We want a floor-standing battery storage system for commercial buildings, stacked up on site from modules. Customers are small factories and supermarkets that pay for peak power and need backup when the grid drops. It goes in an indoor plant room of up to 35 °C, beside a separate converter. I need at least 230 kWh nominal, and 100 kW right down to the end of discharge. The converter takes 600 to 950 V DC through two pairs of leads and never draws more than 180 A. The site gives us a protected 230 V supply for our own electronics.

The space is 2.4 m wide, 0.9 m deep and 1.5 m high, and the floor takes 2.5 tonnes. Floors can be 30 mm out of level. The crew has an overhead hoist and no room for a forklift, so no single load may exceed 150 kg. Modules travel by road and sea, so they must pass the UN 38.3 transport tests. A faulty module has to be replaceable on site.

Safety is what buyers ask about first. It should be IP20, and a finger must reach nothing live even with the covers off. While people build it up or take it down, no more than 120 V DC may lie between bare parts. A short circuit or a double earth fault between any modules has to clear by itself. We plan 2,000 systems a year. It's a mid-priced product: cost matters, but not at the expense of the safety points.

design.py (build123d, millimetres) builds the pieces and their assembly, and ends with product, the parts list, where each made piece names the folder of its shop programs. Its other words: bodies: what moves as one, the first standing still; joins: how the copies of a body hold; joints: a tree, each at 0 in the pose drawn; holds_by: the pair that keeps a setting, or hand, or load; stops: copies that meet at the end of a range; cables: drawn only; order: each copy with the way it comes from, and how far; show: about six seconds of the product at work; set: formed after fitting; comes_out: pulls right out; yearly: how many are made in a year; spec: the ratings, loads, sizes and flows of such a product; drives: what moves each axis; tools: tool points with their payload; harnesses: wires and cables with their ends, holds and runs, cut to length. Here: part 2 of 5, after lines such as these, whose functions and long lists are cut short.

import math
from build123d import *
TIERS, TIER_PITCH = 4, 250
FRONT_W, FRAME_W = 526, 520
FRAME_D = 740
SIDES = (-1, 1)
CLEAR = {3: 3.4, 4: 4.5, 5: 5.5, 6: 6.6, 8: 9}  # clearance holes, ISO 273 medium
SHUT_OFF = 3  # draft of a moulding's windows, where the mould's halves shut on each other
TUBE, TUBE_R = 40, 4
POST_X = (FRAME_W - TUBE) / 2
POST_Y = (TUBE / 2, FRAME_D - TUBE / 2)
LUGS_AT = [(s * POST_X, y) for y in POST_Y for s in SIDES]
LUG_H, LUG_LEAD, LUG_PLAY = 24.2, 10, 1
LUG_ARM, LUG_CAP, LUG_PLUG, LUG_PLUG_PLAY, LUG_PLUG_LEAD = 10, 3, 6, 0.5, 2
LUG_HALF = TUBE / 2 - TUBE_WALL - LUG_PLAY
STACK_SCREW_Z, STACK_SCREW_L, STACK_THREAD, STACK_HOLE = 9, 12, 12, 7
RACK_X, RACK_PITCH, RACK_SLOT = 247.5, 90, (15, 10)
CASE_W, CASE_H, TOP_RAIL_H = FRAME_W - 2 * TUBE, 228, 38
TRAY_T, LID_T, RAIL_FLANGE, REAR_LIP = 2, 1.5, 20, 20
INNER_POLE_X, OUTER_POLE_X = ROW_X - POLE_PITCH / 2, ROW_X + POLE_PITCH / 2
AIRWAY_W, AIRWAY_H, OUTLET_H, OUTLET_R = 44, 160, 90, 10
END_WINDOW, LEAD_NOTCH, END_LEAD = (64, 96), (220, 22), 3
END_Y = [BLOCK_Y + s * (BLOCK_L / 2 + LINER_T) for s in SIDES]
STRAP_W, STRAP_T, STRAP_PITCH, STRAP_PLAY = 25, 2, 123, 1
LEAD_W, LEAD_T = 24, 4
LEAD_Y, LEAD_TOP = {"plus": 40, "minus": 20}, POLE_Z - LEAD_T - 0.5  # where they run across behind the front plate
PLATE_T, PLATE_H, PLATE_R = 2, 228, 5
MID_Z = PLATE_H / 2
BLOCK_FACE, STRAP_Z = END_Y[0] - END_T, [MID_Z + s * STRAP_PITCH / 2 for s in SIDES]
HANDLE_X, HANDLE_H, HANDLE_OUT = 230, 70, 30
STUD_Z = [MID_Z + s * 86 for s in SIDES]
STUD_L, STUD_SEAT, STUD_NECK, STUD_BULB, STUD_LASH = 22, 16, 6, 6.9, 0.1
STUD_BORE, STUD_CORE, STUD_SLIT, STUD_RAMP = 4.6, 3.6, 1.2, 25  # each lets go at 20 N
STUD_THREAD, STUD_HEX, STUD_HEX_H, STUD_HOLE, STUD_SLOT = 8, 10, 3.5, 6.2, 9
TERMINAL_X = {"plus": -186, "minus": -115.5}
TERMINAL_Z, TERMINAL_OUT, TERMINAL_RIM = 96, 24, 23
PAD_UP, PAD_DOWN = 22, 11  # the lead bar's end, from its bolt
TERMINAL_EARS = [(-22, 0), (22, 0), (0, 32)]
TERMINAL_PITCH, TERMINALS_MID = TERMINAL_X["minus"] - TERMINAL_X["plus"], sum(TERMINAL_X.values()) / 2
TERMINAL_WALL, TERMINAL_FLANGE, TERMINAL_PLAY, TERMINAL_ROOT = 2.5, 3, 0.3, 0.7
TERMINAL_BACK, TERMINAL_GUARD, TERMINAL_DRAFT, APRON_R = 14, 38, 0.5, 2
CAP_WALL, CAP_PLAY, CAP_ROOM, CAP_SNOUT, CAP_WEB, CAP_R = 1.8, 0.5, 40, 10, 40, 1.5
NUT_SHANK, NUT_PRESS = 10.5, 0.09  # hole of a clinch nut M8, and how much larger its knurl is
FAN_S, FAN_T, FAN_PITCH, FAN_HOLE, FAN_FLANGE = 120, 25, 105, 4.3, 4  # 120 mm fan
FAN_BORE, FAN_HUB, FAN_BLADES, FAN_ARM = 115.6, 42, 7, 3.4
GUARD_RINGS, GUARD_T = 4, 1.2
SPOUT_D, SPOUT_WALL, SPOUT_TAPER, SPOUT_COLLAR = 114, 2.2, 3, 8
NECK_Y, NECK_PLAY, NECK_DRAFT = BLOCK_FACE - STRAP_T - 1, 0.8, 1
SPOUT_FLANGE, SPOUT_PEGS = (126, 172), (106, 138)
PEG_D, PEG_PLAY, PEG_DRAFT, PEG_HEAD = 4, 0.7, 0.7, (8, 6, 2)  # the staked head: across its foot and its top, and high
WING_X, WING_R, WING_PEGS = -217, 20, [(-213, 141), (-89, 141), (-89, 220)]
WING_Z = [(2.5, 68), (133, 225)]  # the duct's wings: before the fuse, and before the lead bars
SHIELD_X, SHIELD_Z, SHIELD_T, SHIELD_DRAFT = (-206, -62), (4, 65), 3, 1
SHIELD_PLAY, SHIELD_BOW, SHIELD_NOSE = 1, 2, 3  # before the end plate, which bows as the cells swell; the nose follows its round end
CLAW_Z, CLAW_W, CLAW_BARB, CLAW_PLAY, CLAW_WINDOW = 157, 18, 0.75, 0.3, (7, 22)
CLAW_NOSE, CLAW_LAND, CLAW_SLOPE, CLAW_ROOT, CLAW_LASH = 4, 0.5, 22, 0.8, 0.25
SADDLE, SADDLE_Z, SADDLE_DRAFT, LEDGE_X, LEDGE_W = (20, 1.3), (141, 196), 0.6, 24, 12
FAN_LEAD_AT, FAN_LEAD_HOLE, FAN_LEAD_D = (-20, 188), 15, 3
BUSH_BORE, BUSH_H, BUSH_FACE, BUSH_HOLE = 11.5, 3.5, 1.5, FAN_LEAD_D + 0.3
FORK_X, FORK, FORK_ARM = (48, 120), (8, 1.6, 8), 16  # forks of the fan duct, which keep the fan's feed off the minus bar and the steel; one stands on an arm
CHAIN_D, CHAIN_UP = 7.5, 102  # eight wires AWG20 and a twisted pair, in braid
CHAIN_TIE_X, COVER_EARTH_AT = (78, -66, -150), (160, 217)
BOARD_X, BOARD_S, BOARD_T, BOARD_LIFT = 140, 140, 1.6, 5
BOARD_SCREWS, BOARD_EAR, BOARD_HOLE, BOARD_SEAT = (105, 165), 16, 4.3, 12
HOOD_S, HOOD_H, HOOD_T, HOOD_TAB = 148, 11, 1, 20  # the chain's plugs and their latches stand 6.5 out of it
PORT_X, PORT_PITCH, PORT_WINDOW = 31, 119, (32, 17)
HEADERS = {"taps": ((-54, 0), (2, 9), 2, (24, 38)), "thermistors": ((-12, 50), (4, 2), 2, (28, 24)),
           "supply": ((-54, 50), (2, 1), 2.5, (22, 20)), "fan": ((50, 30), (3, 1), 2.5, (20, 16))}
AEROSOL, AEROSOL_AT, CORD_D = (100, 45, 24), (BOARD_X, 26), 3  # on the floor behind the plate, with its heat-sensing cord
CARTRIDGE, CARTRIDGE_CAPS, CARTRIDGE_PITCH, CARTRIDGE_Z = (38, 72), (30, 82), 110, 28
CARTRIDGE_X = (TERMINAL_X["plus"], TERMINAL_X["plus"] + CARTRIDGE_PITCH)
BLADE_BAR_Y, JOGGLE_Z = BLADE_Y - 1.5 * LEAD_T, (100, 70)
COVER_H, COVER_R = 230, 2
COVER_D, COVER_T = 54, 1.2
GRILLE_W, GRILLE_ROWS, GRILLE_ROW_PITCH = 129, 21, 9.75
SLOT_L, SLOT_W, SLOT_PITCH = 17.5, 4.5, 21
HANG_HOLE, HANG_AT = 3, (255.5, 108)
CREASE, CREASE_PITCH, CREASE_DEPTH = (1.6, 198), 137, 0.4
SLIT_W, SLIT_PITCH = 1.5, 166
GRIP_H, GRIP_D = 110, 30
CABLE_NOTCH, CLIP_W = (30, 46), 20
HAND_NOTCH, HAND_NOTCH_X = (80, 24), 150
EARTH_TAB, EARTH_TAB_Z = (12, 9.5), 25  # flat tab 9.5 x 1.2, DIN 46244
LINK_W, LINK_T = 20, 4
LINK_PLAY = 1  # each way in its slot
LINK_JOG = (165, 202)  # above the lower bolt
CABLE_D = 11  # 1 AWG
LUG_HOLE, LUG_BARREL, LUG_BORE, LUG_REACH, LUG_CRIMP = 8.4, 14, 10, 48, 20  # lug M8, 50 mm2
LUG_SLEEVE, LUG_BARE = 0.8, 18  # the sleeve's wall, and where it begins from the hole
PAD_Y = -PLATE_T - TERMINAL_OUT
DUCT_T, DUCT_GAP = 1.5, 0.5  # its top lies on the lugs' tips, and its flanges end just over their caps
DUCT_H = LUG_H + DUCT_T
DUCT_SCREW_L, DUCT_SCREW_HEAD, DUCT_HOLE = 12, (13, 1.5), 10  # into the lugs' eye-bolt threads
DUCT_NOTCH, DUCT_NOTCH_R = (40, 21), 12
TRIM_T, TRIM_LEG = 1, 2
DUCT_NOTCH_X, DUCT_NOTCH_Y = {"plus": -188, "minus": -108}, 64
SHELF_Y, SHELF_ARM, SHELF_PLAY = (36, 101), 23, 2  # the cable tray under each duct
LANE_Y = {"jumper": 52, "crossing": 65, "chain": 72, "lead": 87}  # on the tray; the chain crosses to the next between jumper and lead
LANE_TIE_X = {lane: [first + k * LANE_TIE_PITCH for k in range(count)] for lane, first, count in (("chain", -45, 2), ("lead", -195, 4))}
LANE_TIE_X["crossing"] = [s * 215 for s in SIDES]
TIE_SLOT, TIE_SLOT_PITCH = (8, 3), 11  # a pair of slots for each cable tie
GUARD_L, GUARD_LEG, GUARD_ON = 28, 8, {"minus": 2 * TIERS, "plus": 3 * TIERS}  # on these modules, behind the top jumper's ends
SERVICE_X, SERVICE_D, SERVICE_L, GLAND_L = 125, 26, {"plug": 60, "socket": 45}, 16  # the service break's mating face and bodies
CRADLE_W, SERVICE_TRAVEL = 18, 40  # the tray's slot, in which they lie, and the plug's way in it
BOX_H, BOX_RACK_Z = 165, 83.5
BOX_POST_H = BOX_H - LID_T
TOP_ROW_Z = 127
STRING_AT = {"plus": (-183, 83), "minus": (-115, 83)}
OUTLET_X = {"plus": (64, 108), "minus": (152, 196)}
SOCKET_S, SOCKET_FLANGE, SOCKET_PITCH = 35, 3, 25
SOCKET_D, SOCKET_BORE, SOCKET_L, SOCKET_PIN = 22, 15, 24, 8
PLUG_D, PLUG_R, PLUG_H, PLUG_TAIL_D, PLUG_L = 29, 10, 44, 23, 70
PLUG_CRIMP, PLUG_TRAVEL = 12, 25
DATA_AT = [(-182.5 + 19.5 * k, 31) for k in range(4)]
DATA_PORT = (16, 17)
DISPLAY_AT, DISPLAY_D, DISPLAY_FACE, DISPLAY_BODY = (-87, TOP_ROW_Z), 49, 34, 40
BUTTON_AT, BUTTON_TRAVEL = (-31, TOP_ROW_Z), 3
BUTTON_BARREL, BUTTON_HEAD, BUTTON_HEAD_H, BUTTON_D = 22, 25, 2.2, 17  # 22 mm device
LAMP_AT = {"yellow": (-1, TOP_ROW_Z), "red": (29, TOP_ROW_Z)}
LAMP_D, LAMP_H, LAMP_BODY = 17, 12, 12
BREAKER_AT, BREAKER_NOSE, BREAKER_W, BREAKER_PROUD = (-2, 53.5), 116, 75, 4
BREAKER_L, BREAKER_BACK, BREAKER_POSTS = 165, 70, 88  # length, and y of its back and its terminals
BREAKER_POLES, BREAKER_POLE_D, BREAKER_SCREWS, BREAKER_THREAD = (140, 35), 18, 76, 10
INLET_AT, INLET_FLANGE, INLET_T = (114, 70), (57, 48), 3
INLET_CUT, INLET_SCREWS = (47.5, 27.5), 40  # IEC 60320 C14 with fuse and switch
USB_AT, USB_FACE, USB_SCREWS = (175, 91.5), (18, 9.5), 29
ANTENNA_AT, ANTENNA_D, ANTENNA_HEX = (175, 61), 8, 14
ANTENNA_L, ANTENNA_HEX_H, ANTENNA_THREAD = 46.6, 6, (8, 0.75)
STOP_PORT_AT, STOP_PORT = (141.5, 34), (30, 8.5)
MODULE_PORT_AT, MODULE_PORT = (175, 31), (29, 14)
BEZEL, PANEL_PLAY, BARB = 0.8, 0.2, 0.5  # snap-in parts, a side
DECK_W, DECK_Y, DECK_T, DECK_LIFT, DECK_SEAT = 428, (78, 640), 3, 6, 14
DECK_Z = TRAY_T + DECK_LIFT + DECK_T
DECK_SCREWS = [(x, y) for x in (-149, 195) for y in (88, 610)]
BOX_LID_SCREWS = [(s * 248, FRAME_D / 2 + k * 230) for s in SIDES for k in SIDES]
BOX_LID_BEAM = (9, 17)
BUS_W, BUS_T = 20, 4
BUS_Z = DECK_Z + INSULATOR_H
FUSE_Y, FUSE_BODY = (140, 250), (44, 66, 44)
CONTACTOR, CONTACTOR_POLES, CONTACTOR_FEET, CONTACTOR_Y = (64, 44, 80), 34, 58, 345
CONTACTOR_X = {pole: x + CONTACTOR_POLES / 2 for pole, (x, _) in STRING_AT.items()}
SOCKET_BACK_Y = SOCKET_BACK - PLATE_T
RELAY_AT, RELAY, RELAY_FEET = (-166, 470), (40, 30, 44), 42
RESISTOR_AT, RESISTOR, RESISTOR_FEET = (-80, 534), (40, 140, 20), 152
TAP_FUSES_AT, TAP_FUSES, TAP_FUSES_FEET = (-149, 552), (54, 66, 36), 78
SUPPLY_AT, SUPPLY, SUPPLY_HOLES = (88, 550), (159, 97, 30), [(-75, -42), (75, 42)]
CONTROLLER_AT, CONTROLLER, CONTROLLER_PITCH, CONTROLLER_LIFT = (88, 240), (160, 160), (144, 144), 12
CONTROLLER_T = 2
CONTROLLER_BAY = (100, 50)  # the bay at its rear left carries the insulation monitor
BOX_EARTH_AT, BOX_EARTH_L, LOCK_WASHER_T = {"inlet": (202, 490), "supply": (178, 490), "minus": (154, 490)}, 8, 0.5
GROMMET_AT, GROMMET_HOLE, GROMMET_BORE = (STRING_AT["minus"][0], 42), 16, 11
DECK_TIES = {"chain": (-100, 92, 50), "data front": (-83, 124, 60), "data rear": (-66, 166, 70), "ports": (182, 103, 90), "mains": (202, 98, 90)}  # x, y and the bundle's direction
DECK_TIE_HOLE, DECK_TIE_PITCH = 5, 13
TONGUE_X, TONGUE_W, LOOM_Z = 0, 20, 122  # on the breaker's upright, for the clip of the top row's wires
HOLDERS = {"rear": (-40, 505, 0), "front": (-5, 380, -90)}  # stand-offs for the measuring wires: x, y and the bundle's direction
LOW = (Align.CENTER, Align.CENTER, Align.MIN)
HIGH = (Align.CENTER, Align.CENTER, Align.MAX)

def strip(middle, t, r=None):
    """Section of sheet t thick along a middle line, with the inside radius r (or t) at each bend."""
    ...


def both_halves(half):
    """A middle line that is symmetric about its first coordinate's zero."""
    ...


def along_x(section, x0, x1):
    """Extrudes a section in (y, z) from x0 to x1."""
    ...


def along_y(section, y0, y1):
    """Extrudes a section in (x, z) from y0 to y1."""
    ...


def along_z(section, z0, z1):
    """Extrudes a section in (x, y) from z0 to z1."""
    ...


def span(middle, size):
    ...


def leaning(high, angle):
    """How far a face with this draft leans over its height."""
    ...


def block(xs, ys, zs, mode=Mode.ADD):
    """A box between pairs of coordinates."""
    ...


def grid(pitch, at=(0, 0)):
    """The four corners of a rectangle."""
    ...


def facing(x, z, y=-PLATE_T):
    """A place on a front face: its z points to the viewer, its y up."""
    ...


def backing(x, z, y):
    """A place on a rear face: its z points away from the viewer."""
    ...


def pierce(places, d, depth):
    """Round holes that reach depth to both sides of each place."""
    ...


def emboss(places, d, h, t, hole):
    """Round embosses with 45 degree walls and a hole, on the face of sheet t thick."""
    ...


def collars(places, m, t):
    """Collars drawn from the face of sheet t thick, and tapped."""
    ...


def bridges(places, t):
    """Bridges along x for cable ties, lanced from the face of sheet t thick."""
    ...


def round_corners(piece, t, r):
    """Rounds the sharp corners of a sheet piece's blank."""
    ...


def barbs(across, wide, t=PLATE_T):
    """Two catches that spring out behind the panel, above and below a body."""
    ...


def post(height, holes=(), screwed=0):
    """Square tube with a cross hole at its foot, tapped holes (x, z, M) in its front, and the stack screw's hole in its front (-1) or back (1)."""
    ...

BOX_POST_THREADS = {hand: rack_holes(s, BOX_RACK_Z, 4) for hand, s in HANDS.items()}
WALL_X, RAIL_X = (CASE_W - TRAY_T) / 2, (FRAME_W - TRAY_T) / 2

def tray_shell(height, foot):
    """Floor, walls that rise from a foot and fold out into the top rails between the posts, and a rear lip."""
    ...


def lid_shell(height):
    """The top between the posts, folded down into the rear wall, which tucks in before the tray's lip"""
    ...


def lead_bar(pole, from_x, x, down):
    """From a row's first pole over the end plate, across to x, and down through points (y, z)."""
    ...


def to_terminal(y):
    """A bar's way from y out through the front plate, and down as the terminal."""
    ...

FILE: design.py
def make_plus_lead_bar():
    """Passes behind the minus bar, and steps forward to the fuse."""
    down = [(LEAD_Y["plus"], JOGGLE_Z[0]), (BLADE_BAR_Y, JOGGLE_Z[1]), (BLADE_BAR_Y, CARTRIDGE_Z - LEAD_W / 2)]
    with BuildPart() as bar:
        add(lead_bar("plus", -INNER_POLE_X, CARTRIDGE_X[1], down))
        pierce([facing(CARTRIDGE_X[1], CARTRIDGE_Z, BLADE_BAR_Y)], CLEAR[8], LEAD_T)
    return bar.part


def make_plus_terminal_bar():
    """From the fuse up to the plus terminal."""
    x = TERMINAL_X["plus"]
    with BuildPart() as bar:
        along_x(strip([(BLADE_BAR_Y, CARTRIDGE_Z - LEAD_W / 2), *to_terminal(BLADE_BAR_Y)], LEAD_T), *span(x, LEAD_W))
        round_corners(bar, LEAD_T, 3)
        pierce([facing(x, CARTRIDGE_Z, BLADE_BAR_Y)], CLEAR[8], LEAD_T)
        pierce([facing(x, TERMINAL_Z, PAD_Y)], NUT_SHANK, 2 * LEAD_T)
    return bar.part


def make_minus_lead_bar():
    x = TERMINAL_X["minus"]
    with BuildPart() as bar:
        add(lead_bar("minus", INNER_POLE_X, x, to_terminal(LEAD_Y["minus"])))
        pierce([facing(x, TERMINAL_Z, PAD_Y)], NUT_SHANK, 2 * LEAD_T)
    return bar.part


def make_module_fuse():
    """A sand-filled cartridge along x, which breaks the whole string's voltage; z = 0 is the back of its blades."""
    with BuildPart() as fuse:
        with Locations(Location((0, 0, LEAD_T / 2), (0, 90, 0))):
            for d, long in (CARTRIDGE, CARTRIDGE_CAPS):
                Cylinder(d / 2, long)
        with BuildSketch():
            RectangleRounded(CARTRIDGE_PITCH + LEAD_W, LEAD_W, 3)
        extrude(amount=LEAD_T)
        pierce([(s * CARTRIDGE_PITCH / 2, 0) for s in SIDES], CLEAR[8], 2 * LEAD_T)
    return fuse.part


# Front of a module

TERMINAL_WINDOW = (LEAD_W + 2 * TERMINAL_PLAY, PAD_UP + PAD_DOWN + 2 * TERMINAL_PLAY)
TERMINAL_SLEEVE = tuple(size + 2 * TERMINAL_WALL for size in TERMINAL_WINDOW)
SLEEVE_UP = (PAD_UP - PAD_DOWN) / 2
TERMINAL_FRONT = (TERMINAL_SLEEVE[0], TERMINAL_SLEEVE[1] + 2 * SLEEVE_UP)
TERMINAL_SCREWS = [(x + dx, TERMINAL_Z + dz) for x in TERMINAL_X.values() for dx, dz in TERMINAL_EARS]
CAP_SCREWS = [(x, z) for x, z in TERMINAL_SCREWS if TERMINAL_X["plus"] < x < TERMINAL_X["minus"]]
HOUSING_SCREWS = [at for at in TERMINAL_SCREWS if at not in CAP_SCREWS]
FAN_SCREWS = grid((FAN_PITCH, FAN_PITCH), (0, MID_Z))
HOOD_SCREWS = grid(BOARD_SCREWS, (BOARD_X, MID_Z))
PLATE_THREADS = [*TERMINAL_SCREWS, *FAN_SCREWS, COVER_EARTH_AT]
CHAIN_TIES = [(x, MID_Z + s * CHAIN_UP) for s in SIDES for x in CHAIN_TIE_X]
PEGS = grid(SPOUT_PEGS, (0, MID_Z)) + WING_PEGS
BUSH_AT = (FAN_LEAD_AT[0], FAN_LEAD_AT[1] - MID_Z)
CLAWS = [Location((s * LEAD_W / 2, CLAW_Z), 90 - 90 * s) for s in SIDES] + [Location((0, LEAD_TOP), 90)]  # on the minus bar's edges
STUDS = [(s * POST_X, z) for s in SIDES for z in STUD_Z]


def front_sheet():
    """The front plate as cut and folded."""
    t = PLATE_T
    root = HANDLE_X - 2 * t
    with BuildPart() as plate:
        with BuildSketch(Plane.XZ):
            with Locations((0, MID_Z)):
                RectangleRounded(FRONT_W, PLATE_H, PLATE_R)
                Circle(SPOUT_D / 2, mode=Mode.SUBTRACT)
                with GridLocations(2 * RACK_X, RACK_PITCH, 2, 2):  # for mounting in a rack
                    SlotOverall(*RACK_SLOT, mode=Mode.SUBTRACT)
                with GridLocations(FRONT_W, 0, 2, 1):  # the handles are folded out of these
                    Rectangle(FRONT_W - 2 * root, HANDLE_H + 2 * t, mode=Mode.SUBTRACT)
            with Locations(*[(x, TERMINAL_Z + SLEEVE_UP) for x in TERMINAL_X.values()]):
                RectangleRounded(*(size + 2 * TERMINAL_ROOT for size in TERMINAL_SLEEVE), 1, mode=Mode.SUBTRACT)
            with Locations(*PLATE_THREADS):  # tapped M4
                Circle(2, mode=Mode.SUBTRACT)
            with Locations(*STUDS, (-POST_X, STACK_SCREW_Z)):  # wide, for the welded frame's tolerance
                Circle(CLEAR[6] / 2, mode=Mode.SUBTRACT)
            with Locations(*PEGS):
                Circle((PEG_D + PEG_PLAY) / 2, mode=Mode.SUBTRACT)
            with Locations(FAN_LEAD_AT):
                Circle(FAN_LEAD_HOLE / 2, mode=Mode.SUBTRACT)
            for (x, y), _, _, window in HEADERS.values():  # the board's headers reach through
                with Locations((BOARD_X + x, MID_Z + y)):
                    RectangleRounded(*window, 5, mode=Mode.SUBTRACT)
        extrude(amount=t)
        for s in SIDES:
            x, y = s * (HANDLE_X + t / 2), -t / 2 - HANDLE_OUT
            along_z(strip([(s * (root - t), -t / 2), (x, -t / 2), (x, y), (s * FRAME_W / 2, y)], t), *span(MID_Z, HANDLE_H))
        round_corners(plate, t, 1.5)
    return plate.part


def make_front_plate():
    t = PLATE_T
    with BuildPart() as plate:
        add(front_sheet())
        collars([backing(*at, 0) for at in PLATE_THREADS], 4, t)
        bridges([facing(*at) for at in CHAIN_TIES], t)
        emboss([facing(*at) for at in HOOD_SCREWS], BOARD_SEAT, BOARD_LIFT, t, 4)  # the board's seats, tapped M4
    return plate.part


def clip_plane(behind):
    """A plane of the fan duct at the minus bar's clip, so far behind the bar's middle."""
    return Plane((TERMINAL_X["minus"], -MID_Z, -LEAD_Y["minus"] - behind), (1, 0, 0), (0, 0, 1))


def claw_windows():
    """The mould reaches the barbs through these."""
    catch = LEAD_T / 2 + CLAW_LASH
    with BuildPart(mode=Mode.PRIVATE) as windows:
        with BuildSketch(clip_plane(catch)):
            with Locations(*CLAWS), Locations((CLAW_PLAY, 0)):
                Rectangle(*CLAW_WINDOW, align=(Align.MAX, Align.CENTER))
        extrude(amount=LEAD_Y["minus"] + catch, taper=-SHUT_OFF)
    return windows.part


def bar_clip():
    """Two saddles, a ledge and three claws, which keep a push at the terminal and a short circuit's force off the cell's weld."""
    tip, floor = LEAD_T / 2 + CLAW_LASH + CLAW_NOSE, SPOUT_WALL - LEAD_Y["minus"]
    inset = leaning(CLAW_NOSE, SHUT_OFF)
    with BuildPart(mode=Mode.PRIVATE) as clip:
        with BuildSketch(clip_plane(tip)):  # the claws lean with their windows
            with Locations(*CLAWS), Locations((inset - CLAW_BARB, 0)):
                Rectangle(CLAW_BARB + CLAW_PLAY + SPOUT_WALL - 2 * inset, CLAW_W - 2 * inset, align=(Align.MIN, Align.CENTER))
        extrude(amount=tip - floor, taper=-SHUT_OFF)
        with BuildSketch(clip_plane(tip - CLAW_NOSE + CLAW_LAND)):  # lead-ins
            with Locations(*CLAWS), Locations((-CLAW_BARB - 0.1, 0)):
                Rectangle(*CLAW_WINDOW, align=(Align.MAX, Align.CENTER))
        extrude(amount=-CLAW_NOSE, taper=-CLAW_SLOPE, mode=Mode.SUBTRACT)
        with BuildSketch(clip_plane(LEAD_T / 2)):  # the bar's cross run lies on this
            with Locations((LEDGE_X, LEAD_TOP - LEAD_W - CLAW_PLAY)):
                Rectangle(LEDGE_W, SPOUT_WALL, align=(Align.CENTER, Align.MAX))
        extrude(amount=LEAD_T / 2 - floor, taper=-SADDLE_DRAFT)
        chamfer(clip.edges(Select.LAST).filter_by(Axis.X).group_by(Axis.Z)[0].sort_by(Axis.Y)[-1], 1)
        with BuildSketch(clip_plane(-LEAD_T / 2)):
            with Locations(*[(0, z) for z in SADDLE_Z]):
                Rectangle(*SADDLE)
        extrude(amount=-LEAD_T / 2 - floor, taper=-SADDLE_DRAFT)
    return clip.part


def fuse_shield():
    """A wall beside the fuse and one under it, against a finger or tool in the tray's lifting and foot holes."""
    (left, right), (low, high), deep = SHIELD_X, SHIELD_Z, BLOCK_FACE - SHIELD_PLAY - SPOUT_WALL
    under_strap = STRAP_Z[0] - STRAP_W / 2 - SHIELD_PLAY
    walls = [((right - left, SHIELD_T), deep - SHIELD_BOW), ((SHIELD_T, high - low), deep), ((SHIELD_T, under_strap - low), deep + SHIELD_NOSE)]
    with BuildPart(mode=Mode.PRIVATE) as shield:
        for size, reach in walls:
            with BuildSketch(Plane.XY.offset(-SPOUT_WALL)):
                with Locations((left, low - MID_Z)):
                    Rectangle(*size, align=Align.MIN)
            extrude(amount=-reach, taper=SHIELD_DRAFT)
    return shield.part


def lead_forks():
    """The fan's feed is pressed in between their prongs."""
    long, t, high = FORK
    with BuildPart(mode=Mode.PRIVATE) as fork:
        with BuildSketch(Plane.XY.offset(-SPOUT_WALL)):
            with Locations(*[(x, BUSH_AT[1]) for x in FORK_X]), GridLocations(0, FAN_LEAD_D + t - 0.2, 1, 2):
                Rectangle(long, t)
        extrude(amount=-high, taper=SADDLE_DRAFT)
    return fork.part


def spout(wall):
    """The airway from the cells to the fan, with a wall round it. Its neck lines the end plate's window and shuts the plate's chambers."""
    r, inset = SPOUT_D / 2 + wall, NECK_PLAY + SPOUT_WALL - wall
    with BuildPart(mode=Mode.PRIVATE) as way:
        with BuildSketch(Plane.XY.offset(-SPOUT_COLLAR)) as collar:
            Circle(r - SPOUT_COLLAR * math.tan(math.radians(SPOUT_TAPER)))
        with BuildSketch(Plane.XY.offset(-NECK_Y)) as neck:
            RectangleRounded(*(side - 2 * inset for side in END_WINDOW), OUTLET_R - inset)
        loft(ruled=True)
        extrude(collar.sketch, SPOUT_COLLAR, taper=-SPOUT_TAPER)
        extrude(neck.sketch, NECK_Y + NECK_PLAY - END_Y[0], taper=NECK_DRAFT)
    return way.part

def fan_duct_moulding(peg_l):
    """z = 0 lies on the front plate's back."""
    t, neck = SPOUT_WALL, (FAN_LEAD_HOLE - PEG_PLAY) / 2
    with BuildPart() as funnel:
        with BuildSketch() as flange:
            Rectangle(*SPOUT_FLANGE)
            for low, high in WING_Z:
                with Locations((WING_X, low - MID_Z)):
                    Rectangle(-WING_X, high - low, align=Align.MIN)
            corners = flange.vertices().sort_by_distance((-SPOUT_FLANGE[0] / 2, 0))
            fillet(corners[2:], 4)
            fillet([flange.vertices().sort_by_distance(corner)[0] for corner in corners[:2]], WING_R)
            with Locations((sum(FORK_X) / 2, BUSH_AT[1])):
                SlotCenterToCenter(FORK_X[1] - FORK_X[0] + FORK[0], FORK_ARM)
        extrude(amount=-t)
        add([spout(t), bar_clip(), fuse_shield(), lead_forks()])
        floors = [face for face in funnel.faces().filter_by(Plane.XY) if face.normal_at().Z < 0]
        fillet([edge for face in floors for root in face.inner_wires() for edge in root.edges()], CLAW_ROOT)
        add(spout(0), mode=Mode.SUBTRACT)
        add(claw_windows(), mode=Mode.SUBTRACT)
        pierce(grid((FAN_PITCH, FAN_PITCH)), 4 + PLATE_T + 2 * PEG_PLAY, t)  # the collars of the fan's screws pass
        with Locations(BUSH_AT):  # a closed bush guides the fan's feed, which is threaded before its contacts go into their housing
            Cone(neck, neck - 0.1, BUSH_H, align=LOW)
            with Locations((0, 0, -t)):
                Cone(BUSH_BORE / 2, BUSH_BORE / 2 - 0.1, t + BUSH_H - BUSH_FACE, align=LOW, mode=Mode.SUBTRACT)
        pierce([BUSH_AT], BUSH_HOLE, 2 * BUSH_H)
        chamfer(funnel.edges().group_by(Axis.Z)[-1], 0.4)
        with Locations(*[(x, z - MID_Z) for x, z in PEGS]):
            Cone(PEG_D / 2, PEG_D / 2 - peg_l * math.tan(math.radians(PEG_DRAFT)), peg_l, align=LOW)
    return funnel.part


def make_fan_duct():
    """Leads the air to the fan, bushes the fan's lead, carries the minus bar and shields the fuse; its pegs are staked over the front plate"""
    foot, top, high = PEG_HEAD
    with BuildPart() as funnel:
        add(fan_duct_moulding(PLATE_T))
        with Locations(*[(x, z - MID_Z, PLATE_T) for x, z in PEGS]):
            Cone(foot / 2, top / 2, high, align=LOW)
    return funnel.part


def make_terminal_housing():
    """Insulating sleeve round the lead bar's end, with a guard on each side of the bolt, and an apron behind the bare end of a lug or link."""
    wide, high = TERMINAL_SLEEVE
    rim = TERMINAL_RIM
    with BuildPart() as housing:
        with BuildSketch() as flange:
            Rectangle(wide + 6, TERMINAL_FRONT[1] + 2)
            for x, y in TERMINAL_EARS:
                SlotCenterPoint((x / 2, y / 2), (x, y), 11)
            fillet(flange.vertices() - flange.edges().filter_by(GeomType.CIRCLE).vertices(), 2)
        extrude(amount=TERMINAL_FLANGE)
        with BuildSketch():
            RectangleRounded(*TERMINAL_FRONT, 1.5)
        extrude(amount=TERMINAL_GUARD, taper=TERMINAL_DRAFT)
        with BuildSketch():
            with Locations((0, SLEEVE_UP)):
                RectangleRounded(wide, high, 1.5)
        extrude(amount=-TERMINAL_BACK, taper=TERMINAL_DRAFT)
        fillet([edge for face in housing.faces() for root in face.inner_wires() for edge in root.edges()], TERMINAL_ROOT)
        for z in (-TERMINAL_BACK, TERMINAL_GUARD):  # the window is narrowest at the bar's face
            grow = 2 * abs(rim - z) * math.tan(math.radians(TERMINAL_DRAFT))
            with BuildSketch(Plane.XY.offset(z)):
                with Locations((0, SLEEVE_UP)):
                    RectangleRounded(TERMINAL_WINDOW[0] + grow, TERMINAL_WINDOW[1] + grow if z < 0 else 2 * high, TERMINAL_ROOT + grow / 2)
            extrude(amount=rim - z, taper=TERMINAL_DRAFT, mode=Mode.SUBTRACT)
        with BuildSketch(Plane.XY.offset(rim)):  # the apron is cored out
            with Locations((0, (TERMINAL_WALL - high) / 2)):
                RectangleRounded(LEAD_W, 2 * SLEEVE_UP - TERMINAL_WALL, APRON_R)
        extrude(amount=TERMINAL_FLANGE - rim, taper=TERMINAL_DRAFT, mode=Mode.SUBTRACT)
        fillet(housing.edges(Select.LAST).group_by(Axis.Z)[0], TERMINAL_WALL / 2)
        pierce(TERMINAL_EARS, CLEAR[4], TERMINAL_FLANGE)
    return housing.part


def cap_bays(up):
    """The two terminals in a cap, each with its y toward its link or lug; that of the pole named leaves upward."""
    return [Location((x - TERMINALS_MID, 0), 0 if pole == up else 180) for pole, x in TERMINAL_X.items()]


def cap_hoods(up, wall):
    """The rooms over both housings, with a wall round them. The end that has the mouth leans as a shut-off."""
    wide, high = (size + 2 * (TERMINAL_ROOT + 0.1 + wall) for size in TERMINAL_FRONT)
    roof = CAP_ROOM - TERMINAL_FLANGE
    with BuildPart(mode=Mode.PRIVATE) as hood:
        with BuildSketch():
            with Locations((0, CAP_SNOUT)):
                Rectangle(wide, high + 2 * CAP_SNOUT)
        extrude(amount=roof + wall, taper=TERMINAL_DRAFT)
        split(bisect_by=Plane((0, high / 2 + CAP_SNOUT, roof), z_dir=(0, -1, -leaning(1, SHUT_OFF))))
        fillet(hood.edges().filter_by_position(Axis.Z, CAP_WALL, roof - CAP_WALL), CAP_R + wall)
        fillet(hood.edges().group_by(Axis.Z)[-1], CAP_R / 2 + wall)
    return [bay * hood.part for bay in cap_bays(up)]


def terminal_cap(up):
    """Shuts both terminals against a finger and comes off only with a tool. Link or lug fills each of its two mouths. z = 0 lies on the housings' flanges"""
    pad = TERMINAL_OUT - TERMINAL_FLANGE
    gap = LUG_SLEEVE + CAP_PLAY
    with BuildPart() as cap:
        Box(TERMINAL_PITCH, CAP_WEB, CAP_WALL, align=LOW)
        add(cap_hoods(up, CAP_WALL))
        add(cap_hoods(up, 0), mode=Mode.SUBTRACT)
        with BuildSketch(*[Plane(bay * Location(Plane.XZ)) for bay in cap_bays(up)]) as mouth:
            for wide, high in ((LINK_W, LINK_T), (LUG_BARREL, LUG_BARREL)):
                top = pad + high + gap
                Trapezoid(wide + 2 * (gap + top * math.tan(math.radians(2 * TERMINAL_DRAFT))), top, 90 - 2 * TERMINAL_DRAFT, align=(Align.CENTER, Align.MIN))
            fillet(mouth.vertices().group_by(Axis.Y)[-1], LUG_BARREL / 2)
        extrude(amount=-TERMINAL_FRONT[1], mode=Mode.SUBTRACT)
        pierce([(x - TERMINALS_MID, 0) for x, _ in CAP_SCREWS], CLEAR[4], CAP_WALL)
    return cap.part


def make_plus_terminal_cap():
    return terminal_cap("plus")


def make_minus_terminal_cap():
    return terminal_cap("minus")


def make_fan_frame():
    """The outlet face with the struts lies on z = 0."""
    with BuildPart() as frame:
        with BuildSketch(Plane.XY, Plane.XY.offset(FAN_T - FAN_FLANGE)):
            RectangleRounded(FAN_S, FAN_S, 6)
        extrude(amount=FAN_FLANGE)
        Cylinder(FAN_S / 2 - 0.2, FAN_T, align=LOW)
        with Locations(*grid((FAN_PITCH, FAN_PITCH))):  # closed corners bear the screws
            Cylinder(FAN_HOLE / 2 + 2.5, FAN_T, align=LOW)
        Cylinder(FAN_BORE / 2, FAN_T, align=LOW, mode=Mode.SUBTRACT)
        with BuildSketch():  # the motor's base on four struts
            Circle(FAN_HUB / 2)
            for turn in (45, -45):
                Rectangle(FAN_BORE + 1, 4.4, rotation=turn)
        extrude(amount=FAN_ARM)
        with BuildSketch():  # rings of the finger guard
            for k in range(GUARD_RINGS, 0, -1):
                r = (FAN_HUB + k * (FAN_BORE - FAN_HUB) / (GUARD_RINGS + 1)) / 2
                Circle(r + GUARD_T / 2)
                Circle(r - GUARD_T / 2, mode=Mode.SUBTRACT)
        extrude(amount=2 * GUARD_T)
        pierce(grid((FAN_PITCH, FAN_PITCH)), FAN_HOLE, FAN_T)
    return frame.part


def make_fan_rotor():
    low, high = FAN_ARM + 0.4, FAN_T - 0.5
    tall, tip = high - low - 0.8, FAN_BORE / 2 - 1.5
    with BuildPart() as blade:
        for r, lean in ((FAN_HUB / 2 - 3, 48), (tip + 2, 28)):
            c, s = math.cos(math.radians(lean)), math.sin(math.radians(lean))
            half = tall / s / 2 * 0.94
            with BuildSketch(Plane((r, 0, (low + high) / 2), (0, c, s), (1, 0, 0))):
                with BuildLine():
                    ThreePointArc((-half, 0), (0, half * 0.14 + 1.3), (half, 0))
                    ThreePointArc((half, 0), (0, half * 0.14), (-half, 0))
                make_face()
        loft()
        with Locations((0, 0, low)):
            Cylinder(tip, high - low, align=LOW, mode=Mode.INTERSECT)
    with BuildPart() as rotor:
        with Locations((0, 0, low)):
            Cylinder(FAN_HUB / 2, high - low, align=LOW)
        with PolarLocations(0, FAN_BLADES):
            add(blade.part)
    return rotor.part


def make_monitor_board():
    """Senses 16 cells, balances them and drives the fan; its ears share the hood's screws."""
    with BuildPart() as board:
        with BuildSketch() as outline:
            Rectangle(BOARD_S, BOARD_S)
            with GridLocations(BOARD_SCREWS[0], 0, 2, 1):
                Rectangle(BOARD_EAR, BOARD_SCREWS[1] + BOARD_EAR - 2)
            fillet(outline.vertices(), 2)
            with Locations(*grid(BOARD_SCREWS)):
                Circle(BOARD_HOLE / 2, mode=Mode.SUBTRACT)
        extrude(amount=BOARD_T)
    return board.part


def make_board_hood():
    t = HOOD_T
    edge, top, flat = (HOOD_S - t) / 2, HOOD_H - t / 2, span(0, HOOD_S - 4 * t)
    with BuildPart() as hood:
        along_y(strip(both_halves([(edge, top), (edge, -BOARD_LIFT)]), t), *flat)
        along_x(strip(both_halves([(edge, top), (edge, 3 * t)]), t), *flat)
        for x, y in grid(BOARD_SCREWS):
            s = math.copysign(1, y)
            along_x(strip([(s * edge, HOOD_H / 2), (s * edge, t / 2), (y + s * 7, t / 2)], t), *span(x, HOOD_TAB))
        round_corners(hood, t, 1.5)
        pierce(grid(BOARD_SCREWS), CLEAR[4], t)
        with BuildSketch(Plane.XY.offset(HOOD_H)):  # windows for the chain's two plugs
            with Locations(*[(PORT_X, s * PORT_PITCH / 2) for s in SIDES]):
                RectangleRounded(*PORT_WINDOW, 2)
        extrude(amount=-t, mode=Mode.SUBTRACT)
    return hood.part


def make_chain_terminator():
    """Ends the data pair in the last module's free port; z = 0 is the hood's face"""
    nose, floor, high = 7, 1.7, PORT_WINDOW[1] - 2 * PANEL_PLAY
    neck = HOOD_H - nose - floor
    with BuildPart() as plug:
        Box(*(size + 2 * BEZEL for size in PORT_WINDOW), 8, align=LOW)  # grip
        Box(24, high, neck, align=HIGH)
        with GridLocations(0, high - 1.2, 1, 2):  # the catches' legs pass beside the header
            Box(8, 1.2, neck + nose, align=HIGH)
        barbs(high, 8, HOOD_T)
        with BuildSketch(Plane.XY.offset(-neck)):  # Micro-Fit 3.0, 12 poles
            Rectangle(20, 5.2)
            with GridLocations(3, 3, 6, 2):
                Rectangle(1, 1, mode=Mode.SUBTRACT)
        extrude(amount=-nose)
    return plug.part


def make_extinguisher():
    with BuildPart() as canister:
        with BuildSketch():
            RectangleRounded(*AEROSOL[:2], 8)
        extrude(amount=AEROSOL[2])
        pierce([(x, 0, AEROSOL[2]) for x in (-25, 0, 25)], 6, 2)  # nozzles
    return canister.part


def make_cover_stud():
    """Screws the front plate to its post. The cover snaps over the four leaves of its spring sleeve, which the core keeps from being overbent."""
    neck, bulb, catch = STUD_NECK / 2, STUD_BULB / 2, STUD_SEAT + COVER_T + STUD_LASH
    crest = catch + (bulb - neck) / math.tan(math.radians(STUD_RAMP))
    with BuildPart() as stud:
        with BuildSketch(Plane.XZ):
            Polygon((STUD_BORE / 2, 0), (neck, 0), (neck, catch), (bulb, crest), (neck - 0.3, STUD_L), (STUD_BORE / 2, STUD_L), align=None)
        revolve(axis=Axis.Z)
        for turn in (0, 90):
            Box(STUD_SLIT, STUD_HEX, STUD_L, rotation=(0, 0, turn), align=LOW, mode=Mode.SUBTRACT)
        with BuildSketch():
            RegularPolygon(STUD_HEX / 2, 6, major_radius=False)
        extrude(amount=STUD_HEX_H)
        Cylinder(STUD_CORE / 2, catch + 1, align=LOW)
        Cylinder(5 / 2, STUD_THREAD, align=HIGH)
    return stud.part


def grille_slots():
    """(x, z, length) of each slot: staggered rows, whose end slots run out to the grille's edges."""
    slots = []
    for row in range(GRILLE_ROWS):
        z, count = (row - (GRILLE_ROWS - 1) / 2) * GRILLE_ROW_PITCH, 5 - row % 2
        start = (count + 1) / 2 * SLOT_PITCH - SLOT_L / 2
        slots += [((k - (count - 1) / 2) * SLOT_PITCH, z, SLOT_L) for k in range(count)]
        slots += [(s * (start + GRILLE_W / 2) / 2, z, GRILLE_W / 2 - start) for s in SIDES]
    return slots


def make_cover():
    """The origin is the middle of its open back."""
    t, bend = COVER_T, COVER_R + COVER_T
    face, x, z = t / 2 - COVER_D, (FRONT_W - t) / 2, (COVER_H - t) / 2
    clip, flange = -STUD_SEAT - t / 2, (bend + 0.5 - COVER_D, 0)
    slots = grille_slots()
    with BuildPart() as cover:
        along_x(strip([(0, -z), (face, -z), (face, z), (0, z)], t, COVER_R), *span(0, FRONT_W - 2 * bend))
        along_z(strip(both_halves([(x, face), (x, 0)]), t, COVER_R), *span(0, COVER_H - 2 * bend))
        for s in SIDES:
            block(span(0, FRONT_W - 2 * t - 0.4), flange, span(s * z, t))  # the flanges close the corners
            block(span(s * x, t), flange, span(0, COVER_H - 2 * t - 0.4))
            block(span(s * x, 2 * t), (-GRIP_D, 0), span(0, GRIP_H), Mode.SUBTRACT)  # way to the handle
        for at in TERMINAL_X.values():  # ways for links and cables
            block(span(at, CABLE_NOTCH[0]), (-CABLE_NOTCH[1], 0), span(0, 2 * COVER_H), Mode.SUBTRACT)
        block(span(HAND_NOTCH_X, HAND_NOTCH[0]), (-HAND_NOTCH[1], 0), span(-z, 2 * t), Mode.SUBTRACT)  # four fingers pull it off here
        for at, high in STUDS:  # tabs that snap on the studs
            s = math.copysign(1, high - MID_Z)
            block(span(at, CLIP_W + 3), (clip - 4, 0), span(s * z, 2 * t), Mode.SUBTRACT)
            along_x(strip([(clip - 8, s * z), (clip, s * z), (clip, high - MID_Z - s * 7)], t, COVER_R), *span(at, CLIP_W))
        block((POST_X - CLIP_W / 2 - EARTH_TAB[0], POST_X), span(clip, t), span(EARTH_TAB_Z - MID_Z, EARTH_TAB[1]))  # for its earth lead
        with BuildSketch(Plane.XZ.offset(-clip)):  # the left studs place it; slots on the right take up the welded frame's width
            with Locations(*[(-POST_X, high - MID_Z) for high in STUD_Z]):
                Circle(STUD_HOLE / 2)
            with Locations(*[(POST_X, high - MID_Z) for high in STUD_Z]):
                SlotOverall(STUD_SLOT, STUD_HOLE)
        extrude(amount=t, both=True, mode=Mode.SUBTRACT)
        round_corners(cover, t, 1)
        with BuildSketch(Plane.XZ.offset(COVER_D)):
            for length in sorted({slot[2] for slot in slots}):
                with Locations(*[slot[:2] for slot in slots if slot[2] == length]):
                    SlotOverall(length, SLOT_W)
            with Locations(*[(s * HANG_AT[0], -s * HANG_AT[1]) for s in SIDES]):  # it hangs by these to be coated
                Circle(HANG_HOLE / 2)
        extrude(amount=-t, mode=Mode.SUBTRACT)
        for at, edge in grid((SLIT_PITCH, COVER_H)):  # slits in the long folds
            block(span(at, SLIT_W), span(-COVER_D, 2 * bend + 2), span(edge, 2 * bend + 2), Mode.SUBTRACT)
        for root, mode in ((COVER_D - t, Mode.ADD), (COVER_D, Mode.SUBTRACT)):  # a crease on each side of the grille
            with BuildSketch(Plane.XZ.offset(root)):
                with GridLocations(CREASE_PITCH, 0, 2, 1):
                    Rectangle(*(size + 2 * CREASE_DEPTH for size in CREASE))
            extrude(amount=-CREASE_DEPTH, taper=45, mode=mode)
    return cover.part


# Between the modules


def make_link():
    """From one module's terminal to the other pole of the module above; turned over in every second column."""
    step = TERMINAL_PITCH
    middle = [(0, -LINK_W / 2), (0, LINK_JOG[0]), (step, LINK_JOG[1]), (step, TIER_PITCH + LINK_W / 2 + LINK_PLAY)]
    with BuildPart() as link:
        along_z(strip(middle, LINK_W, 5), *span(0, LINK_T))
        round_corners(link, LINK_T, 3)
        with BuildSketch():  # lug M8; the slot takes up the tiers' tolerance
            Circle(LUG_HOLE / 2)
            with Locations((step, TIER_PITCH)):
                SlotOverall(LUG_HOLE + 2 * LINK_PLAY, LUG_HOLE, rotation=90)
        extrude(amount=LINK_T, both=True, mode=Mode.SUBTRACT)
    return link.part


def make_cable_lug():
    """A shrunk sleeve insulates all that stands out of the terminal cap; it is drawn with the lug"""
    neck = LUG_REACH - LUG_CRIMP
    with BuildPart() as lug:
        with BuildSketch():
            with Locations((0, 8)):
                RectangleRounded(LINK_W, 36, 6)
            Circle(LUG_HOLE / 2, mode=Mode.SUBTRACT)  # lug M8
        extrude(amount=LINK_T)
        with BuildSketch(Plane(backing(0, LINK_T / 2, LUG_BARE))):
            RectangleRounded(LINK_W + 2 * LUG_SLEEVE, LINK_T + 2 * LUG_SLEEVE, LUG_SLEEVE)
        extrude(amount=neck - LUG_BARE)
        with Locations(backing(0, LUG_BARREL / 2, LUG_REACH)):
            Cylinder(LUG_BARREL / 2 + LUG_SLEEVE - 0.1, LUG_CRIMP + 8, align=HIGH)
            Cylinder(LUG_BORE / 2, LUG_CRIMP, align=HIGH, mode=Mode.SUBTRACT)
    return lug.part


def duct(pole):
    """Covers a column's top. It is set down over the cables once they lie in their tray, and screwed from above."""
    t, bend = DUCT_T, 2 * DUCT_T
    x, y0, y1, top = (FRAME_W - t) / 2, t / 2, FRAME_D - t / 2, DUCT_H - t / 2
    flange, notch = (DUCT_GAP, DUCT_H - bend - 0.5), (DUCT_NOTCH[0], 2 * DUCT_NOTCH[1], DUCT_NOTCH_R)
    with BuildPart() as pan:
        along_y(strip(both_halves([(x, top), (x, DUCT_GAP)]), t), bend, FRAME_D - bend)
        along_x(strip([(y0, DUCT_GAP), (y0, top), (y1, top), (y1, DUCT_GAP)], t), *span(0, FRAME_W - 2 * bend))
        for y in (y0, y1):  # the flanges close the corners
            block(span(0, FRAME_W), span(y, t), flange)
        for s in SIDES:
            block(span(s * x, t), (t + 0.3, FRAME_D - t - 0.3), flange)
        pierce(LUGS_AT, DUCT_HOLE, DUCT_H)  # wide, for the welded frame's tolerance
        with BuildSketch(Plane.XZ):
            with Locations((DUCT_NOTCH_X[pole], 0)):
                RectangleRounded(*notch)
        extrude(amount=-t, mode=Mode.SUBTRACT)
        with BuildSketch(Plane.YZ):  # the cables pass from column to column behind the front posts
            with Locations((DUCT_NOTCH_Y, 0)):
                RectangleRounded(*notch)
        extrude(amount=FRAME_W, both=True, mode=Mode.SUBTRACT)
    return pan.part


def make_plus_duct():
    return duct("plus")


def make_minus_duct():
    return duct("minus")


def make_cable_tray():
    """Open above. Its forks lie on the front lugs' caps, its legs stand on the lid, and the duct holds its rear wall down"""
    t, (front, back) = DUCT_T, SHELF_Y
    tip, fork = POST_X - LUG_ARM / 2 - SHELF_PLAY, POST_X - LUG_HALF - SHELF_PLAY
    with BuildPart() as shelf:
        along_y(strip(both_halves([(POST_X, t / 2), (POST_X, CASE_H - TIER_PITCH)]), t), TUBE + SHELF_PLAY, back - 4 * t)
        along_x(strip([(front, t / 2), (back - t / 2, t / 2), (back - t / 2, LUG_H - DUCT_GAP)], t), *span(0, 2 * tip))
        for s in SIDES:
            block((s * (tip - SHELF_ARM), s * tip), (3 * t, front), (0, t))
            block((s * fork, s * POST_X), span(POST_Y[0], LUG_ARM + 2 * SHELF_PLAY), (0, t), Mode.SUBTRACT)
        round_corners(shelf, t, 1)
        with BuildSketch():
            with Locations((SERVICE_X - SERVICE_L["plug"] - GLAND_L - SERVICE_TRAVEL, LANE_Y["jumper"])):
                RectangleRounded(sum(SERVICE_L.values()) + 2 * GLAND_L + SERVICE_TRAVEL + 0.5, CRADLE_W, 1.5, align=(Align.MIN, Align.CENTER))
            with Locations(*[(x, LANE_Y[lane]) for lane, xs in LANE_TIE_X.items() for x in xs]), GridLocations(0, TIE_SLOT_PITCH, 1, 2):
                SlotOverall(*TIE_SLOT)
        extrude(amount=t, mode=Mode.SUBTRACT)
    return shelf.part


def make_straight_trim(long, t):
    """Rubber channel for a sheet's edge that cables cross; the edge runs along x, and the sheet lies behind it on z = 0."""
    with BuildPart() as trim:
        block(span(0, long), (-TRIM_T, TRIM_LEG), (-TRIM_T, t + TRIM_T))
        fillet(trim.edges().filter_by(Axis.X).group_by(Axis.Y)[0], TRIM_T)
        block(span(0, long), (0, TRIM_LEG), (0, t), Mode.SUBTRACT)
    return trim.part


def make_edge_guard():
    """Rubber angle over a module's top front edge, which runs along x."""
    with BuildPart() as guard:
        block(span(0, GUARD_L), (-TRIM_T, GUARD_LEG), (-GUARD_LEG, TRIM_T))
        fillet(guard.edges().filter_by(Axis.X).group_by(Axis.Y)[0].sort_by(Axis.Z)[-1], 2 * TRIM_T)
        block(span(0, GUARD_L), (0, GUARD_LEG), (-GUARD_LEG, 0), Mode.SUBTRACT)
    return guard.part


def service_half(half, way):
    """Body and gland nut of one half of the service break, from the mating face at z = 0 along way."""
    end = way * (SERVICE_L[half] + GLAND_L)
    for d, reach in ((SERVICE_D, way * SERVICE_L[half]), (PLUG_TAIL_D, end)):
        with BuildSketch() as section:
            Circle(d / 2)
        extrude(section.sketch, reach)
    pierce([(0, 0, end)], CABLE_D, PLUG_CRIMP)


def make_service_socket():
    """Crimped on the top jumper, with the panel sockets' shroud and capped pin"""
    with BuildPart() as socket:
        service_half("socket", -1)
        with BuildSketch():
            Circle(SOCKET_D / 2)
            Circle(SOCKET_BORE / 2, mode=Mode.SUBTRACT)
        extrude(amount=SOCKET_L)
        Cylinder(SOCKET_PIN / 2, SOCKET_L - 3, align=LOW)
    return socket.part


def make_service_plug():
    """Pulled with the breaker open, it parts the string into halves of 410 V"""
    with BuildPart() as plug:
        service_half("plug", 1)
        with BuildSketch(Plane.XZ):  # latch button
            with Locations((0, SOCKET_L + 8)):
                RectangleRounded(8, 7, 2)
        extrude(amount=SERVICE_D / 2 + 2)
        plug_mouth()
    return plug.part


def make_edge_trim():
    """Rubber channel round a duct's notch; z = 0 is the duct's face."""
    wide, high = DUCT_NOTCH
    with BuildPart() as trim:
        for inside, zs, mode in ((TRIM_T, (-DUCT_T - TRIM_T, TRIM_T), Mode.ADD), (0, (-DUCT_T, 0), Mode.SUBTRACT)):
            with BuildSketch(Plane.XY.offset(zs[0])):
                RectangleRounded(wide + 2 * TRIM_LEG, 2 * (high + TRIM_LEG), DUCT_NOTCH_R + TRIM_LEG)
                RectangleRounded(wide - 2 * inside, 2 * (high - inside), DUCT_NOTCH_R - inside, mode=Mode.SUBTRACT)
            extrude(amount=zs[1] - zs[0], mode=mode)
        split(bisect_by=Plane.ZX)
    return trim.part


# Case of the control box

SOCKET_AT = {pole: [STRING_AT[pole]] + [(x, TOP_ROW_Z) for x in OUTLET_X[pole]] for pole in STRING_AT}
SOCKETS = SOCKET_AT["plus"] + SOCKET_AT["minus"]
FLANGE_SCREWS = grid((SOCKET_PITCH, SOCKET_PITCH))
SOCKET_SCREWS = [at for socket in SOCKETS for at in grid((SOCKET_PITCH, SOCKET_PITCH), socket)]
PANEL_SCREWS = grid((2 * RACK_X, RACK_PITCH), (0, BOX_RACK_Z))
INLET_SCREW_AT = [(INLET_AT[0], INLET_AT[1] + s * INLET_SCREWS / 2) for s in SIDES]
USB_SCREW_AT = [(USB_AT[0] + s * USB_SCREWS / 2, USB_AT[1]) for s in SIDES]
BREAKER_SCREW_AT = [(BREAKER_AT[0] + s * BREAKER_SCREWS / 2, BREAKER_AT[1]) for s in SIDES]
INSULATORS = [(x, y) for x, _ in STRING_AT.values() for y in FUSE_Y]
CONTACTOR_SCREWS = [(x, CONTACTOR_Y + s * CONTACTOR_FEET / 2) for x in CONTACTOR_X.values() for s in SIDES]
PRECHARGE_SCREWS = [(x, y + s * feet / 2) for (x, y), feet in ((RELAY_AT, RELAY_FEET), (RESISTOR_AT, RESISTOR_FEET), (TAP_FUSES_AT, TAP_FUSES_FEET))
                    for s in SIDES]
DECK_THREADS = [(INSULATORS, 8), (CONTACTOR_SCREWS, 5), ([*PRECHARGE_SCREWS, *BOX_EARTH_AT.values()], 4)]
CONTROLLER_HOLES = grid(CONTROLLER_PITCH) + [(-CONTROLLER_PITCH[0] / 2, CONTROLLER_PITCH[1] / 2 + CONTROLLER_BAY[1])]
CONTROLLER_SEATS = [(CONTROLLER_AT[0] + x, CONTROLLER_AT[1] + y) for x, y in CONTROLLER_HOLES]
DECK_TIE_HOLES = [Location((x, y), turn) * Pos(0, s * DECK_TIE_PITCH / 2) for x, y, turn in DECK_TIES.values() for s in SIDES]
SUPPLY_PLACE = Location((*SUPPLY_AT, DECK_Z), (0, 0, -90))
SUPPLY_SCREWS = [(SUPPLY_AT[0] + y, SUPPLY_AT[1] - x) for x, y in SUPPLY_HOLES]


def make_box_left_post():
    return post(BOX_POST_H, BOX_POST_THREADS["left"])


def make_box_right_post():
    return post(BOX_POST_H, BOX_POST_THREADS["right"])


def make_box_rear_post():
    return post(BOX_POST_H, screwed=1)

def make_box_tray():
    """Its bottom rails are closed tubes, so that no finger reaches a bar through the lifting holes."""
    foot = (WALL_X, TRAY_T / 2)
    with BuildPart() as tray:
        tray_shell(BOX_H, [foot])
        along_y(strip(both_halves([foot, (WALL_X, BOX_H - TOP_RAIL_H - 1.5 * TRAY_T)]), TRAY_T), 0, FRAME_D - 2 * TRAY_T - 1)
        emboss([(x, y, TRAY_T) for x, y in DECK_SCREWS], DECK_SEAT, DECK_LIFT, TRAY_T, 4)  # the deck's seats, tapped M4
        pierce([GROMMET_AT], GROMMET_HOLE, TRAY_T)
        pierce([(x, y, BOX_H - LID_T) for x, y in BOX_LID_SCREWS], 4, TRAY_T)
    return tray.part


def make_box_lid():
    """Its front edge is folded into a channel, so that no hand presses it down to the output bars"""
    t, top, (deep, high) = LID_T, (BOX_H - LID_T, BOX_H), BOX_LID_BEAM
    between = FRAME_W - 2 * TUBE
    with BuildPart() as lid:
        lid_shell(BOX_H)
        block(span(0, FRAME_W), (0, FRAME_D - TRAY_T - 3 * t), top)
        block(span(0, between + 2 * t), (0, 3 * t), top, Mode.SUBTRACT)
        along_x(strip([(deep, BOX_H - t / 2), (t / 2, BOX_H - t / 2), (t / 2, BOX_H - high + t / 2), (deep, BOX_H - high + t / 2)], t), *span(0, between - t))
        for s in SIDES:  # it caps the rear posts
            block((s * (CASE_W / 2 + 1), s * FRAME_W / 2), (FRAME_D - TUBE, FRAME_D), top)
        round_corners(lid, t, 1.5)
        pierce([(x, y, BOX_H) for x, y in BOX_LID_SCREWS], CLEAR[4], t)
    return lid.part


def make_panel():
    rounds = [(SOCKETS, SOCKET_D + 0.4), (SOCKET_SCREWS + INLET_SCREW_AT, 3), (PANEL_SCREWS, CLEAR[4]), (USB_SCREW_AT, CLEAR[3]),
              ([DISPLAY_AT], DISPLAY_BODY + 2 * PANEL_PLAY), (LAMP_AT.values(), LAMP_BODY + 2 * PANEL_PLAY), ([ANTENNA_AT], ANTENNA_THREAD[0]),
              ([BUTTON_AT], BUTTON_BARREL + 0.3)]  # 22 mm hole
    snapped = [(DATA_AT, DATA_PORT), ([STOP_PORT_AT], STOP_PORT), ([MODULE_PORT_AT], MODULE_PORT)]
    with BuildPart() as panel:
        with BuildSketch(Plane.XZ):
            with Locations((0, BOX_H / 2)):
                RectangleRounded(FRONT_W, BOX_H, PLATE_R)
            for places, d in rounds:
                with Locations(*places):
                    Circle(d / 2, mode=Mode.SUBTRACT)
            for places, face in snapped:
                with Locations(*places):
                    Rectangle(*(size - 2 * (BEZEL - PANEL_PLAY) for size in face), mode=Mode.SUBTRACT)
            with Locations(BREAKER_AT):
                RectangleRounded(BREAKER_NOSE + 1, BREAKER_W + 1, 1, mode=Mode.SUBTRACT)
            with Locations(INLET_AT):
                RectangleRounded(*INLET_CUT, 2, mode=Mode.SUBTRACT)
            with Locations(USB_AT):
                RectangleRounded(*(size + 0.4 for size in USB_FACE), 1, mode=Mode.SUBTRACT)
        extrude(amount=PLATE_T)
    return panel.part


def make_deck():
    """Floor plate of the switchgear, with an upright for the breaker"""
    t = DECK_T
    z, y = DECK_Z - t / 2, BREAKER_BACK + t / 2
    holes = [(DECK_SCREWS, CLEAR[4]), (CONTROLLER_SEATS + [at[:2] for at in HOLDERS.values()], BOARD_HOLE), (SUPPLY_SCREWS, 3),
             (DECK_TIE_HOLES, DECK_TIE_HOLE)]
    with BuildPart() as deck:
        with BuildSketch(Plane.XY.offset(DECK_Z)):
            with Locations((0, sum(DECK_Y) / 2)):
                Rectangle(DECK_W, DECK_Y[1] - DECK_Y[0])
            for places, d in holes:
                with Locations(*places):
                    Circle(d / 2, mode=Mode.SUBTRACT)
        extrude(amount=-t)
        along_x(strip([(DECK_Y[0] + t, z), (y, z), (y, BREAKER_AT[1] + BREAKER_W / 2)], t), *span(BREAKER_AT[0], BREAKER_SCREWS + 16))
        pierce([facing(*at, y) for at in BREAKER_SCREW_AT], CLEAR[5], t)
        block(span(TONGUE_X, TONGUE_W), span(y, t), (BREAKER_AT[1], LOOM_Z + TONGUE_W / 2))
        pierce([facing(TONGUE_X, LOOM_Z, y)], BOARD_HOLE, t)
        for places, m in DECK_THREADS:
            collars([Location((*at, DECK_Z - t), (180, 0, 0)) for at in places], m, t)
    return deck.part


def make_controller_board():
    """Runs the contactors, reads the shunt, watches the insulation and talks to the modules and the converter"""
    with BuildPart() as board:
        with BuildSketch() as outline:
            Rectangle(*CONTROLLER)
            with Locations((-CONTROLLER[0] / 2, CONTROLLER[1] / 2)):
                Rectangle(*CONTROLLER_BAY, align=Align.MIN)
            fillet(outline.vertices(), 3)
            with Locations(*CONTROLLER_HOLES):
                Circle(BOARD_HOLE / 2, mode=Mode.SUBTRACT)
        extrude(amount=CONTROLLER_T)
    return board.part


# Copper bars of the control box


def make_input_bar():
    """From a string socket to its fuse."""
    y, z, high = SOCKET_BACK_Y + BUS_T / 2, BUS_Z + BUS_T / 2, STRING_AT["plus"][1]
    with BuildPart() as bar:
        along_x(strip([(y, high + BUS_W / 2), (y, z), (FUSE_Y[0] + BUS_W / 2, z)], BUS_T), *span(0, BUS_W))
        pierce([facing(0, high, y), Location((0, FUSE_Y[0], z))], CLEAR[8], BUS_T)
    return bar.part
